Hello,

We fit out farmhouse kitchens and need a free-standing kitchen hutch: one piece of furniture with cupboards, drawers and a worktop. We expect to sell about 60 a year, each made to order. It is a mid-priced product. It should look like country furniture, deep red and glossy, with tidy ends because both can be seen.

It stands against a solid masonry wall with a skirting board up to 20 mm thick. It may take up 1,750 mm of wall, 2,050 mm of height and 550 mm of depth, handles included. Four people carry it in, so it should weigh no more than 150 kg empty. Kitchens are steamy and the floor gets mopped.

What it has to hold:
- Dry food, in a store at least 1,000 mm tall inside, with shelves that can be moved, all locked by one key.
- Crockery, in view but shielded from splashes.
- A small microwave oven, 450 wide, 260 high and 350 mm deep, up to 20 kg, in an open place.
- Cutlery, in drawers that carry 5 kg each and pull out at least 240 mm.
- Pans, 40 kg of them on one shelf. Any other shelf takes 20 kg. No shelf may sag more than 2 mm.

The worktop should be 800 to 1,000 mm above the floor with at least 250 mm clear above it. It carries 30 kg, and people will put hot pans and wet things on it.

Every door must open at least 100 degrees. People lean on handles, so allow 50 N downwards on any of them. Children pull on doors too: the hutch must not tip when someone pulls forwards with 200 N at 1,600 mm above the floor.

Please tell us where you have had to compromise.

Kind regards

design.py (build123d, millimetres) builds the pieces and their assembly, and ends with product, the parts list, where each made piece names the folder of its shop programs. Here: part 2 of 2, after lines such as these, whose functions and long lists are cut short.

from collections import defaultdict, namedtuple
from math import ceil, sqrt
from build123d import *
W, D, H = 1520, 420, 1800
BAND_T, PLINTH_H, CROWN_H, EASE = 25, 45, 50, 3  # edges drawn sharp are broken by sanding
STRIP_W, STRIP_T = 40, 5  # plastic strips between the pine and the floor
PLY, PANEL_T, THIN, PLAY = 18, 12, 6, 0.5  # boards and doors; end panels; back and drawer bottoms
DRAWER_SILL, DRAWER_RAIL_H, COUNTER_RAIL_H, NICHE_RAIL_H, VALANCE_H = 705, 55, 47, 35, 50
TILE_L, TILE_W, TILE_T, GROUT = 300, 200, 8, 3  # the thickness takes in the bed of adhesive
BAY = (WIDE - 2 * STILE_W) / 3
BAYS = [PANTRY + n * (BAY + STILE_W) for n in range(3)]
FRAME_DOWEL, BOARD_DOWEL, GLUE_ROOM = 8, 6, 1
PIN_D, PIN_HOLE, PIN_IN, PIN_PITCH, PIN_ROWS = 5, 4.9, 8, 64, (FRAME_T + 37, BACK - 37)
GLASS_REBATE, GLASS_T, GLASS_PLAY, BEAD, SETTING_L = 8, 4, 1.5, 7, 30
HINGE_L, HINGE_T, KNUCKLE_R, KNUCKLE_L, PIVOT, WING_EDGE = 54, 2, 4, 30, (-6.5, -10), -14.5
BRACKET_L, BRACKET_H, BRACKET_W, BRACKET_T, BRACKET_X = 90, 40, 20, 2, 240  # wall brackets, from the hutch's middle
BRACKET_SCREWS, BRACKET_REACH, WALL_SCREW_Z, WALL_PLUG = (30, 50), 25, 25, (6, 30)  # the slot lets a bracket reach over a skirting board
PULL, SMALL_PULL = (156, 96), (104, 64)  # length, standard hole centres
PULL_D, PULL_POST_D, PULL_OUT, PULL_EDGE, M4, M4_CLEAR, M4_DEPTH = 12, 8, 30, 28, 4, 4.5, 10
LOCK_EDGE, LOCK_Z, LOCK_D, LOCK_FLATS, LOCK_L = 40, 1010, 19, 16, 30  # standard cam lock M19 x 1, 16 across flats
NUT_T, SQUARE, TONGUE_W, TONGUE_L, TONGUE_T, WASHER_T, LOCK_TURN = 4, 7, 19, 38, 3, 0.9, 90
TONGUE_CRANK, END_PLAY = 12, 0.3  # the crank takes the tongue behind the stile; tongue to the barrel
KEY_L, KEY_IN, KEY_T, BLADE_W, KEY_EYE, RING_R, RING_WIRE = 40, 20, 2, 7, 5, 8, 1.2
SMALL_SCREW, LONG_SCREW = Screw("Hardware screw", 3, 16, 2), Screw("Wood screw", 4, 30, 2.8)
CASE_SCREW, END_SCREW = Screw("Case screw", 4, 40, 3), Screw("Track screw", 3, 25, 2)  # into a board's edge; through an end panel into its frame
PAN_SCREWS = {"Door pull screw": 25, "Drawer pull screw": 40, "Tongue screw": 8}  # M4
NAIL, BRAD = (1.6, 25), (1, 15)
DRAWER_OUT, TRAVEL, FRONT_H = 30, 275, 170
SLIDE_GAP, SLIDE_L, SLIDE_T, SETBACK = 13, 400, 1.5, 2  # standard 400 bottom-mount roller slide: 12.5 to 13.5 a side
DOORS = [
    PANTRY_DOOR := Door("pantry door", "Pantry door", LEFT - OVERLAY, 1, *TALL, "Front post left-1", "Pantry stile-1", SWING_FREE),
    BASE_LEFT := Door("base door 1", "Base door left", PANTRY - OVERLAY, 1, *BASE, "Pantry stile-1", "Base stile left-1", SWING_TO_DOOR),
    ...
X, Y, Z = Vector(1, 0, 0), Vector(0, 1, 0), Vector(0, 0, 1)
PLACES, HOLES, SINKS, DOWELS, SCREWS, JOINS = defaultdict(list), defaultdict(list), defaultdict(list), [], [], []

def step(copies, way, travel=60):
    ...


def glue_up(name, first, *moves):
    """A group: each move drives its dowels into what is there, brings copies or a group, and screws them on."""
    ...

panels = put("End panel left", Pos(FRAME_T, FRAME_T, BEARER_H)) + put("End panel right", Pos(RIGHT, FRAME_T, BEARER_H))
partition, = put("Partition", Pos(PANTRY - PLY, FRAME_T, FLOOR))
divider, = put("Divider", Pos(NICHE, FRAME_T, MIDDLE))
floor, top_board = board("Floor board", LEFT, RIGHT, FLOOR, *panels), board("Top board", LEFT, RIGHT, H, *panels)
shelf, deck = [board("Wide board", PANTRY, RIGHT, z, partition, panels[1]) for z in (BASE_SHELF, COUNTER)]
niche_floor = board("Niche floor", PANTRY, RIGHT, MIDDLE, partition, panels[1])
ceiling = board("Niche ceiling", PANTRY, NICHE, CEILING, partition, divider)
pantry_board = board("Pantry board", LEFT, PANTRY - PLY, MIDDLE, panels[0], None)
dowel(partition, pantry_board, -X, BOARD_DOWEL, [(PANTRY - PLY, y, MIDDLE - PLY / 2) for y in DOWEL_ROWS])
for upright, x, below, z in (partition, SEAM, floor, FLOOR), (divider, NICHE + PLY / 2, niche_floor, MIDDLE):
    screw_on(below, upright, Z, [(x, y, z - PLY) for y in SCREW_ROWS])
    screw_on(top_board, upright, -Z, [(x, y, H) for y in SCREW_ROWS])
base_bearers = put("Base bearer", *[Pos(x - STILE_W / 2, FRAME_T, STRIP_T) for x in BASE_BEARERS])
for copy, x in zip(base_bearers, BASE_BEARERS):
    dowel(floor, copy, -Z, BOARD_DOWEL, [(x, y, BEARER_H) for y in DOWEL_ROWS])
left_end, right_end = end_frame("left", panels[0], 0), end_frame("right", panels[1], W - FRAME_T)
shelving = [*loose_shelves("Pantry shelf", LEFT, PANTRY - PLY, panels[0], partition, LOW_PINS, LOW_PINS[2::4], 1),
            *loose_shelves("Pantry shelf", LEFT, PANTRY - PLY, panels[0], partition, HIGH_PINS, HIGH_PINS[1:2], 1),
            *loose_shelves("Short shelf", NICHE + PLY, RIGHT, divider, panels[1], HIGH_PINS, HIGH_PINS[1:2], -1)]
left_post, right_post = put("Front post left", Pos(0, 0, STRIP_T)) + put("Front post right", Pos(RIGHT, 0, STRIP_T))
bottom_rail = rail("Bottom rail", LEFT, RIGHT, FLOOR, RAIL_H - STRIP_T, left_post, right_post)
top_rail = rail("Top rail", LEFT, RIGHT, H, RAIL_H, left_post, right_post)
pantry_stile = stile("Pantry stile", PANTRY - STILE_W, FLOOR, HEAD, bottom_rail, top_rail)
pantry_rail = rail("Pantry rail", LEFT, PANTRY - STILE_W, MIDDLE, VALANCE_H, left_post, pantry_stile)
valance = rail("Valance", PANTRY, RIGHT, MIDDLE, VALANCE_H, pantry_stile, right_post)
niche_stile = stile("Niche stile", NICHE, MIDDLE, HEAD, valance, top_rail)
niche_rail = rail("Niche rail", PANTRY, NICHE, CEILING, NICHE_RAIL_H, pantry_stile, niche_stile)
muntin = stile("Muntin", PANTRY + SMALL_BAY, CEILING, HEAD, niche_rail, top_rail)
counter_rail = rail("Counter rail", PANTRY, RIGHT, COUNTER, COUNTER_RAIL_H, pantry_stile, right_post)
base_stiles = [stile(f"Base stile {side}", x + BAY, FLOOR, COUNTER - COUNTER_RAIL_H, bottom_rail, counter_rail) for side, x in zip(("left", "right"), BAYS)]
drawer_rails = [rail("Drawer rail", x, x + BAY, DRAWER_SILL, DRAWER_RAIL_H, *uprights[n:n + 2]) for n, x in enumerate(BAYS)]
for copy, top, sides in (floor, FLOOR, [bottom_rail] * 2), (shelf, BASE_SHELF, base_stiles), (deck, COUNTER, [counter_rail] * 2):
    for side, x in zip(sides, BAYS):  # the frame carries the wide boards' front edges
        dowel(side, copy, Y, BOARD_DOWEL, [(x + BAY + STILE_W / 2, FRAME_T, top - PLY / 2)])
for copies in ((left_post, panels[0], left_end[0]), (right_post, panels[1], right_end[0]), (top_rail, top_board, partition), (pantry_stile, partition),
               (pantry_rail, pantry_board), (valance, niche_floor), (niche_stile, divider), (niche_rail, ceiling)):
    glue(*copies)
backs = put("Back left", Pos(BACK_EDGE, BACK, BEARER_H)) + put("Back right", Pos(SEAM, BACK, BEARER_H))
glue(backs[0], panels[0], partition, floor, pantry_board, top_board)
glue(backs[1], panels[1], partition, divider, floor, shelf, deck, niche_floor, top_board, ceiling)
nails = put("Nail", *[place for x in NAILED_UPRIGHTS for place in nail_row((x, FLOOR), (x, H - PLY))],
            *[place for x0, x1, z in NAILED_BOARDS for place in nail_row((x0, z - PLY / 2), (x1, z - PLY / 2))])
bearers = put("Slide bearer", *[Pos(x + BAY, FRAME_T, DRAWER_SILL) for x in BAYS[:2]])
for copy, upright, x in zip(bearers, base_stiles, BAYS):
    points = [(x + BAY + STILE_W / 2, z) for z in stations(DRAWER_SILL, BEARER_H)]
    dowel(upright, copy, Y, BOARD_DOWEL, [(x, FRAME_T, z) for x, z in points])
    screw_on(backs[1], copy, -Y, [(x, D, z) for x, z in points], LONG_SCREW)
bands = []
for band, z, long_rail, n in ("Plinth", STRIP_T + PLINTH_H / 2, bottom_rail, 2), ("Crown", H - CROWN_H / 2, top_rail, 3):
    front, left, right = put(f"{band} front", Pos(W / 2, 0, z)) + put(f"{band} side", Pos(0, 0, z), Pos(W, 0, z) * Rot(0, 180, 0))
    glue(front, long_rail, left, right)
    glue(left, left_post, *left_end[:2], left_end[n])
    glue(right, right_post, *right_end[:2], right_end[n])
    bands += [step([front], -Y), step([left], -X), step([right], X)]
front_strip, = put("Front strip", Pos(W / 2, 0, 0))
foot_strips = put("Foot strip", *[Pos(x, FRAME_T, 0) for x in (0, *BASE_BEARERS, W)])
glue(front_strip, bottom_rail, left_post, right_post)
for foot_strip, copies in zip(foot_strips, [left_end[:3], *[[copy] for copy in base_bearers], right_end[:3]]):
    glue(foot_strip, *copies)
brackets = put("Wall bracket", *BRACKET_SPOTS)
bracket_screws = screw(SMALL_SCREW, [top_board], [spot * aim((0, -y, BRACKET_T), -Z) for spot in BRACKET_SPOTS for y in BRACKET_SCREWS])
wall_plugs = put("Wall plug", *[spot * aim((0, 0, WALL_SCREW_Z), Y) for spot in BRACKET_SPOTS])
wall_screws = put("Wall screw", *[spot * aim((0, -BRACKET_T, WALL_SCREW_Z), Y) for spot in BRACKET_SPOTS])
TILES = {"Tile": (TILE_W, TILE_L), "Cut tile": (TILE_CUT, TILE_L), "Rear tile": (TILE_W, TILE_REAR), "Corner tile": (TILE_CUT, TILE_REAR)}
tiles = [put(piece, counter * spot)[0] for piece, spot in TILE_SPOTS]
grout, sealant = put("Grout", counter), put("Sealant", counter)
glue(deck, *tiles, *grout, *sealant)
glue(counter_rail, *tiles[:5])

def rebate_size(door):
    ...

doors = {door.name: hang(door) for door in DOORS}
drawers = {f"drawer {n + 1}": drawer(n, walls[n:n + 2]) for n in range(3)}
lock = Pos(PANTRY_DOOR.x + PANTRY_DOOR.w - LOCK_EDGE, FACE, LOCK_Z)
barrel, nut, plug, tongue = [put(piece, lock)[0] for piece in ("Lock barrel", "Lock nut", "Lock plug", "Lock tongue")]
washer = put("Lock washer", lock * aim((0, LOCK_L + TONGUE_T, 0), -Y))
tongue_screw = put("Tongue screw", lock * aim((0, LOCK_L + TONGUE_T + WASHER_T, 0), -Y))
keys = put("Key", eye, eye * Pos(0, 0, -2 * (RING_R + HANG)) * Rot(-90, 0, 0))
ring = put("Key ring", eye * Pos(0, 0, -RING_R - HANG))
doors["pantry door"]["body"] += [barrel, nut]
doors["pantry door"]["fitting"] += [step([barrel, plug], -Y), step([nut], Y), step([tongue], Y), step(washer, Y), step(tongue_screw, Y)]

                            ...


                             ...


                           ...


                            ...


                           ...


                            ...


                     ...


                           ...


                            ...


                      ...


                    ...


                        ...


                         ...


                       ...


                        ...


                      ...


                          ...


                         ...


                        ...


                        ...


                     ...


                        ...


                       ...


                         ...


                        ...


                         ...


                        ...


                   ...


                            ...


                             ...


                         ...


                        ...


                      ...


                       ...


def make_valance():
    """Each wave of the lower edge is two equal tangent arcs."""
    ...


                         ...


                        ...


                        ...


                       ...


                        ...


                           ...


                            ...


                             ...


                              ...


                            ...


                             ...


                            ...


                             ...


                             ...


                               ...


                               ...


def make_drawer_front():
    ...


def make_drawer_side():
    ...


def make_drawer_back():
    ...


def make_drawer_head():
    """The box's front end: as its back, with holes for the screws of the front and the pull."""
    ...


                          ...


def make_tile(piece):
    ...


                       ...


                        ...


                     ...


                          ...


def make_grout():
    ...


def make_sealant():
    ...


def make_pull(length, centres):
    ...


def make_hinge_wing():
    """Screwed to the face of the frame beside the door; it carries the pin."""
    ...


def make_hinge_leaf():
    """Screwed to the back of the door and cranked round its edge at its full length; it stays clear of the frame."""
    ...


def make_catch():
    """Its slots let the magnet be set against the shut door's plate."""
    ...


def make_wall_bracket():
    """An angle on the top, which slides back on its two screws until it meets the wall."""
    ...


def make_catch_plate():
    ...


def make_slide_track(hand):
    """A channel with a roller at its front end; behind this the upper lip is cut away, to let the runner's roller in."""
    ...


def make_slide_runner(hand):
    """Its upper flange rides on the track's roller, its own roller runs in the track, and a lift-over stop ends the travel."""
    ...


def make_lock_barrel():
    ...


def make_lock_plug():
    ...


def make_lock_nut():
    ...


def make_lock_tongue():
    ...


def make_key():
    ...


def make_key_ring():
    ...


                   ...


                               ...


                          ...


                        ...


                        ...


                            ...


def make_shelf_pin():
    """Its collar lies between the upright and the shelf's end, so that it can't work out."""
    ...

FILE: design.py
def every(piece, shape):
    return [place * shape for place in PLACES[piece]]


if __name__ == "__main__":
    assembly = Compound(children=[
        *every("Front post left", make_front_post_left()),  # Front post left
        *every("Front post right", make_front_post_right()),  # Front post right
        *every("Rear post left", make_rear_post_left()),  # Rear post left
        *every("Rear post right", make_rear_post_right()),  # Rear post right
        *every("End rail", make_end_rail()),  # End rail
        *every("End stile left", make_end_stile_left()),  # End stile left
        *every("End stile right", make_end_stile_right()),  # End stile right
        *every("End panel left", make_end_panel_left()),  # End panel left
        *every("End panel right", make_end_panel_right()),  # End panel right
        *every("Partition", make_partition()),  # Partition
        *every("Divider", make_divider()),  # Divider
        *every("Floor board", make_floor_board()),  # Floor board
        *every("Pantry board", make_pantry_board()),  # Pantry board
        *every("Wide board", make_wide_board()),  # Wide board
        *every("Niche floor", make_niche_floor()),  # Niche floor
        *every("Top board", make_top_board()),  # Top board
        *every("Niche ceiling", make_niche_ceiling()),  # Niche ceiling
        *every("Pantry shelf", make_pantry_shelf()),  # Pantry shelf
        *every("Short shelf", make_short_shelf()),  # Short shelf
        *every("Bottom rail", make_bottom_rail()),  # Bottom rail
        *every("Top rail", make_top_rail()),  # Top rail
        *every("Pantry rail", make_pantry_rail()),  # Pantry rail
        *every("Niche rail", make_niche_rail()),  # Niche rail

        *every("Counter rail", make_counter_rail()),  # Counter rail
        *every("Drawer rail", make_drawer_rail()),  # Drawer rail
        *every("Valance", make_valance()),  # Valance
        *every("Pantry stile", make_pantry_stile()),  # Pantry stile
        *every("Niche stile", make_niche_stile()),  # Niche stile
        *every("Muntin", make_muntin()),  # Muntin
        *every("Base stile left", make_base_stile_left()),  # Base stile left
        *every("Base stile right", make_base_stile_right()),  # Base stile right
        *every("Slide bearer", make_slide_bearer()),  # Slide bearer
        *every("Base bearer", make_base_bearer()),  # Base bearer
        *every("Back left", make_back_left()),  # Back left
        *every("Back right", make_back_right()),  # Back right
        *every("Plinth front", make_plinth_front()),  # Plinth front
        *every("Plinth side", make_plinth_side()),  # Plinth side
        *every("Crown front", make_crown_front()),  # Crown front
        *every("Crown side", make_crown_side()),  # Crown side
        *every("Front strip", make_front_strip()),  # Front strip
        *every("Foot strip", make_foot_strip()),  # Foot strip
        *every("Pantry door", make_pantry_door()),  # Pantry door
        *every("Base door left", make_base_door_left()),  # Base door left
        *every("Base door right", make_base_door_right()),  # Base door right
        *every("Glazed door left", make_glazed_door_left()),  # Glazed door left
        *every("Glazed door right", make_glazed_door_right()),  # Glazed door right
        *every("Small door left", make_small_door_left()),  # Small door left
        *every("Small door right", make_small_door_right()),  # Small door right
        *every("Drawer front", make_drawer_front()),  # Drawer front
        *every("Drawer side", make_drawer_side()),  # Drawer side
        *every("Drawer head", make_drawer_head()),  # Drawer head
        *every("Drawer back", make_drawer_back()),  # Drawer back
        *every("Drawer bottom", make_drawer_bottom()),  # Drawer bottom
        *every("Level bead left", make_level_bead_left()),  # Level bead left
        *every("Level bead right", make_level_bead_right()),  # Level bead right
        *every("Level bead small", make_level_bead_small()),  # Level bead small
        *every("Upright bead large", make_upright_bead_large()),  # Upright bead large
        *every("Upright bead small", make_upright_bead_small()),  # Upright bead small
        *every("Pane left", make_pane(*rebate_size(GLAZED_LEFT))),  # Pane left
        *every("Pane right", make_pane(*rebate_size(GLAZED_RIGHT))),  # Pane right
        *every("Pane small", make_pane(*rebate_size(SMALL_LEFT))),  # Pane small
        *every("Setting block", make_setting_block()),  # Setting block
        *every("Tile", make_tile("Tile")),  # Tile
        *every("Cut tile", make_tile("Cut tile")),  # Cut tile
        *every("Rear tile", make_tile("Rear tile")),  # Rear tile
        *every("Corner tile", make_tile("Corner tile")),  # Corner tile
        *every("Grout", make_grout()),  # Grout
        *every("Sealant", make_sealant()),  # Sealant
        *every("Pull", make_pull(*PULL)),  # Pull
        *every("Small pull", make_pull(*SMALL_PULL)),  # Small pull
        *every("Hinge wing", make_hinge_wing()),  # Hinge wing
        *every("Hinge leaf", make_hinge_leaf()),  # Hinge leaf
        *every("Catch", make_catch()),  # Catch
        *every("Catch plate", make_catch_plate()),  # Catch plate
        *every("Wall bracket", make_wall_bracket()),  # Wall bracket

        *every("Wall plug", make_wall_plug(*WALL_PLUG)),  # Wall plug
        *every("Wall screw", make_wood_screw(CASE_SCREW)),  # Wall screw
        *every("Shelf pin", make_shelf_pin()),  # Shelf pin
        *every("Lock barrel", make_lock_barrel()),  # Lock barrel
        *every("Lock plug", make_lock_plug()),  # Lock plug
        *every("Lock nut", make_lock_nut()),  # Lock nut
        *every("Lock tongue", make_lock_tongue()),  # Lock tongue
        *every("Lock washer", make_lock_washer()),  # Lock washer
        *every("Key", make_key()),  # Key
        *every("Key ring", make_key_ring()),  # Key ring
        *every("Slide track left", make_slide_track(1)),  # Slide track left
        *every("Slide track right", make_slide_track(-1)),  # Slide track right
        *every("Slide runner left", make_slide_runner(1)),  # Slide runner left
        *every("Slide runner right", make_slide_runner(-1)),  # Slide runner right
        *every("Dowel 8", make_dowel(FRAME_DOWEL)),  # Dowel 8
        *every("Dowel 6", make_dowel(BOARD_DOWEL)),  # Dowel 6
        *every("Nail", make_nail(*NAIL)),  # Nail
        *every("Brad", make_nail(*BRAD)),  # Brad
        *every("Hardware screw", make_wood_screw(SMALL_SCREW)),  # Hardware screw
        *every("Wood screw", make_wood_screw(LONG_SCREW)),  # Wood screw
        *every("Case screw", make_wood_screw(CASE_SCREW)),  # Case screw
        *every("Track screw", make_wood_screw(END_SCREW)),  # Track screw
        *every("Door pull screw", make_pan_screw(PAN_SCREWS["Door pull screw"])),  # Door pull screw
        *every("Drawer pull screw", make_pan_screw(PAN_SCREWS["Drawer pull screw"])),  # Drawer pull screw
        *every("Tongue screw", make_pan_screw(PAN_SCREWS["Tongue screw"])),  # Tongue screw
    ])

    RED = "#8e2231 paint"  # red stain under clear gloss lacquer
    GLAZE, STEEL, LOCK = "#ece6e6 paint", "stainless steel", f"quarter-turn cam lock M{LOCK_D} x {LOCK_L}"  # the tiles' colour is a fired glaze
    PINE = ["Front post left", "Front post right", "Rear post left", "Rear post right", "End rail", "Bottom rail", "Top rail", "Pantry rail",
            "Niche rail", "Counter rail", "Drawer rail", "Valance", "Pantry stile", "Niche stile", "Muntin", "Base stile left", "Base stile right",
            "End stile left", "End stile right", "Slide bearer", "Base bearer", "Plinth front", "Plinth side", "Crown front", "Crown side",
            "Drawer side", "Drawer head", "Drawer back", *[piece for piece in PLACES if "bead" in piece]]
    PLYWOOD = ["End panel left", "End panel right", "Partition", "Divider", "Floor board", "Pantry board", "Wide board", "Niche floor", "Top board",
               "Niche ceiling", "Pantry shelf", "Short shelf", "Back left", "Back right", "Drawer front", "Drawer bottom", *[door.piece for door in DOORS]]

    def bought(name, finish, material, *pieces, **more):
        return {piece: {"bought": name, "finish": finish, "material": material, **more} for piece in pieces}

    def thread(male, d, pitch, y0, y1, z=0):
        return {"male": male, "d": d, "pitch": pitch, "from": [0, y0, z], "to": [0, y1, z]}

    pieces = {piece: {"folder": piece.lower().replace(" ", "_"), "material": material, "finish": RED}
              for material, names in (("pine", PINE), ("plywood", PLYWOOD)) for piece in names}
    for d in FRAME_DOWEL, BOARD_DOWEL:
        pieces |= bought(f"fluted beech dowel {d} x {5 * d}", "beech", "beech", f"Dowel {d}")
    for piece, (length, centres) in ("Pull", PULL), ("Small pull", SMALL_PULL):
        pieces |= bought(f"bar pull {PULL_D} x {length}, {centres} centres", STEEL, "stainless steel 304", piece,
                         threads=[thread(False, M4, 0.7, 0, -M4_DEPTH, k * centres / 2) for k in (-1, 1)])
    for size in "left", "right", "small":
        pieces |= bought(f"toughened glass {GLASS_T} mm, made to size", "clear", "glass", f"Pane {size}")
    for side in "left", "right":
        for piece, member in ("track", "cabinet"), ("runner", "drawer"):
            pieces |= bought(f"{side} {member} member of a bottom-mount roller slide {SLIDE_L}, 25 kg", "white paint", "steel", f"Slide {piece} {side}")
    for piece, size in TILES.items():
        pieces |= bought(f"glazed ceramic tile {TILE_L} x {TILE_W}" + ", one short edge rounded" * (size[1] == TILE_L)
                         + ", cut to %g x %g" % size * (piece != "Tile"), GLAZE, "ceramic", piece)
    pieces |= {
        **{size.piece: {"bought": f"WOOD {size.d}x{size.length}"} for size in (SMALL_SCREW, LONG_SCREW, CASE_SCREW, END_SCREW)},
        "Wall screw": {"bought": f"WOOD {CASE_SCREW.d}x{CASE_SCREW.length}"},
        **{piece: {"bought": f"ISO7045 M4x{length}"} for piece, length in PAN_SCREWS.items()},
        **bought("wire nail %g x %g" % NAIL, "steel", "steel", "Nail"), **bought("brad nail %g x %g" % BRAD, "steel", "steel", "Brad"),
        **bought("tile grout", "#b9a9aa paint", "cement", "Grout"), **bought("polyurethane sealant", "white plastic", "polyurethane", "Sealant"),
        **bought(f"glazing packer {SETTING_L} x {GLASS_T} x {GLASS_PLAY}", "white plastic", "PVC", "Setting block"),
        **bought(f"PVC flat strip {STRIP_W} x {STRIP_T}, cut to length", "brown plastic", "PVC", "Front strip", "Foot strip"),
        **bought(f"shelf pin {PIN_D} x {2 * PIN_IN} with a collar", "nickel", "steel", "Shelf pin"),
        **bought("nylon wall plug %g x %g" % WALL_PLUG, "grey plastic", "PA6", "Wall plug"),
        **bought(f"semi-concealed overlay hinge {HINGE_L} x {HINGE_T}", "blackened steel", "steel", "Hinge wing", "Hinge leaf"),
        **bought("magnetic catch 20 N", "brown plastic", "ABS", "Catch"), **bought("steel plate for a magnetic catch", "zinc steel", "steel", "Catch plate"),
        **bought(LOCK, "chrome", "zinc", "Lock barrel", threads=[thread(True, LOCK_D, 1, 0, LOCK_L - END_PLAY)]),
        **bought(LOCK, "chrome", "zinc", "Lock plug", threads=[thread(False, M4, 0.7, LOCK_L + TONGUE_T - END_PLAY, LOCK_L + TONGUE_T - M4_DEPTH)]),
        **bought(f"thin nut M{LOCK_D} x 1 for a cam lock", "zinc steel", "steel", "Lock nut", threads=[thread(False, LOCK_D, 1, PLY, PLY + NUT_T)]),
        **bought(f"tongue {TONGUE_L} x {TONGUE_W} x {TONGUE_T} for a cam lock, cranked {TONGUE_CRANK}", "zinc steel", "steel", "Lock tongue"),
        **bought("serrated contact washer NF E 25-511 M4", "zinc steel", "steel", "Lock washer"),
        **bought("key, sold with the cam lock", "nickel", "brass", "Key"), **bought(f"key ring {2 * RING_R}", "nickel", "steel", "Key ring"),
        **bought(f"slotted steel angle bracket {BRACKET_L} x {BRACKET_H} x {BRACKET_W}", "zinc steel", "steel", "Wall bracket")}

    base_frame = glue_up("base frame", drawer_rails[1], (base_stiles[:1], -X, 50), (base_stiles[1:], X, 50), (drawer_rails[:1], -X, 50),
                         (drawer_rails[2:], X, 50), ([counter_rail], Z, 50))
    niche_frame = glue_up("niche frame", niche_stile, ([niche_rail], -X, 50), ([valance], -Z, 50), ([muntin], Z, 50))
    face_frame = glue_up("face frame", pantry_stile, ([pantry_rail], -X, 50), (base_frame, X, 50), (niche_frame, X, 50), ([bottom_rail], -Z, 50),
                         ([top_rail], Z, 50), ([left_post], -X, 50), ([right_post], X, 50))
    case = glue_up("case", partition, *[([copy], X, 40) for copy in (shelf, deck, niche_floor, ceiling, divider)], ([floor], -Z, 40), ([top_board], Z, 40),
                   ([pantry_board], -X, 40), (panels[:1], -X, 40), (panels[1:], X, 40), (base_bearers, -Z, 40),
                   (left_end[:2], -X, 40), (left_end[2:], -X, 40), (right_end[:2], X, 40), (right_end[2:], X, 40), (face_frame, -Y, 40),
                   (bearers, Y, D), (backs[:1], Y, 20), (backs[1:], Y, 20), (nails, Y, 40))

    neighbours = {"base door 1": "Pantry door-1", "base door 2": "Pull-4", "small door left": "Glazed door left-1", "small door right": "Glazed door right-1"}

    product = {
        "name": "Kitchen hutch", "yearly": 60, "pieces": pieces,
        "bodies": {"case": [], **{name: unit["body"] for name, unit in (doors | drawers).items()}, "lock": [plug, tongue, *washer, *tongue_screw],
                   "key": keys + ring},  # the ring and the spare key dangle freely
        "joins": JOINS + [[*ring, key, "linked"] for key in keys],
        "joints": [
            *[{"name": door.name, "type": "hinge", "on": "case", "moves": door.name, "at": [door.x + door.hand * PIVOT[0], PIVOT[1], door.z + door.h / 2],
               "axis": [0, 0, -door.hand], "range": [0, door.swing], "holds_by": doors[door.name]["catch"]} for door in DOORS],  # held shut; free when open
            *[{"name": name, "type": "slide", "on": "case", "moves": name, "at": [x + BAY / 2, 0, DRAWER_SILL], "axis": -Y,
               "range": [-DRAWER_OUT, TRAVEL - DRAWER_OUT]} for name, x in zip(drawers, BAYS)],  # to its stop; lifted over this, a drawer comes out
            {"name": "lock", "type": "hinge", "on": "pantry door", "moves": "lock", "at": lock.position, "axis": -Y, "range": [0, LOCK_TURN],
             "holds_by": [barrel, plug]},  # its pins and stops lie inside the bought lock
            {"name": "key", "type": "slide", "on": "lock", "moves": "key", "at": lock.position, "axis": -Y, "range": [0, KEY_IN], "comes_out": True}],
        "stops": [
            *[{"joint": name, "at": 0, "between": unit["catch"]} for name, unit in doors.items()],
            *[{"joint": door.name, "at": door.swing, "between": [doors[door.name]["slab"], neighbours.get(door.name, doors[door.name]["wing"])]} for door in DOORS],
            *[{"joint": f"drawer {n}", "at": -DRAWER_OUT, "between": [f"Drawer front-{n}", f"Drawer rail-{n}"]} for n in (1, 2, 3)],
            *[{"joint": f"drawer {n}", "at": TRAVEL - DRAWER_OUT, "between": [f"Slide runner left-{n}", f"Slide track left-{n}"]} for n in (1, 2, 3)],
            {"joint": "key", "at": 0, "between": [keys[0], plug]}],
        "order": [*case["steps"], *bands, step([front_strip, *foot_strips], -Z), step(brackets, Z), step(bracket_screws, Z), step(wall_plugs, Y), step(wall_screws, -Y),
                  {"put": tiles, "path": [Z * 20, -Y * D]},
                  *[{"put": paste, "in_place": "poured"} for paste in (grout, sealant)],  # pressed in with a float and a gun
                  *shelving, *[s for unit in (drawers | doors).values() for s in unit["steps"]],
                  step(keys, -Y, 30), {"put": ring, "in_place": "opened"}],
        "show": [{"move": {"pantry door": 95, "glazed door right": 95, "drawer 2": 220}, "seconds": 1.3},
                 {"move": {"glazed door left": 95, "small door left": 80, "small door right": 80, "base door 1": 80, "base door 2": 80, "base door 3": 95,
                           "drawer 1": 120, "drawer 3": 120}, "seconds": 1.5},
                 {"move": {**{name: 0 for name in doors}, **{name: -DRAWER_OUT for name in drawers}}, "seconds": 1.8},
                 {"move": {"lock": LOCK_TURN}, "seconds": 0.7},
                 {"move": {"lock": 0, **{name: 0 for name in drawers}}, "seconds": 0.7}],
        "carries": [{"on": ["Pantry shelf-2"], "newtons": 200}, {"on": [shelf], "newtons": 400}, {"on": [niche_floor], "newtons": 200},
                    {"on": tiles, "newtons": 300}, {"on": ["Drawer bottom-2"], "newtons": 50}],
        "spec": {"size": [W + 2 * BAND_T, None, H + BRACKET_H], "loads": [{"on": "Small pull-1", "newtons": 50, "way": -Z}]}}
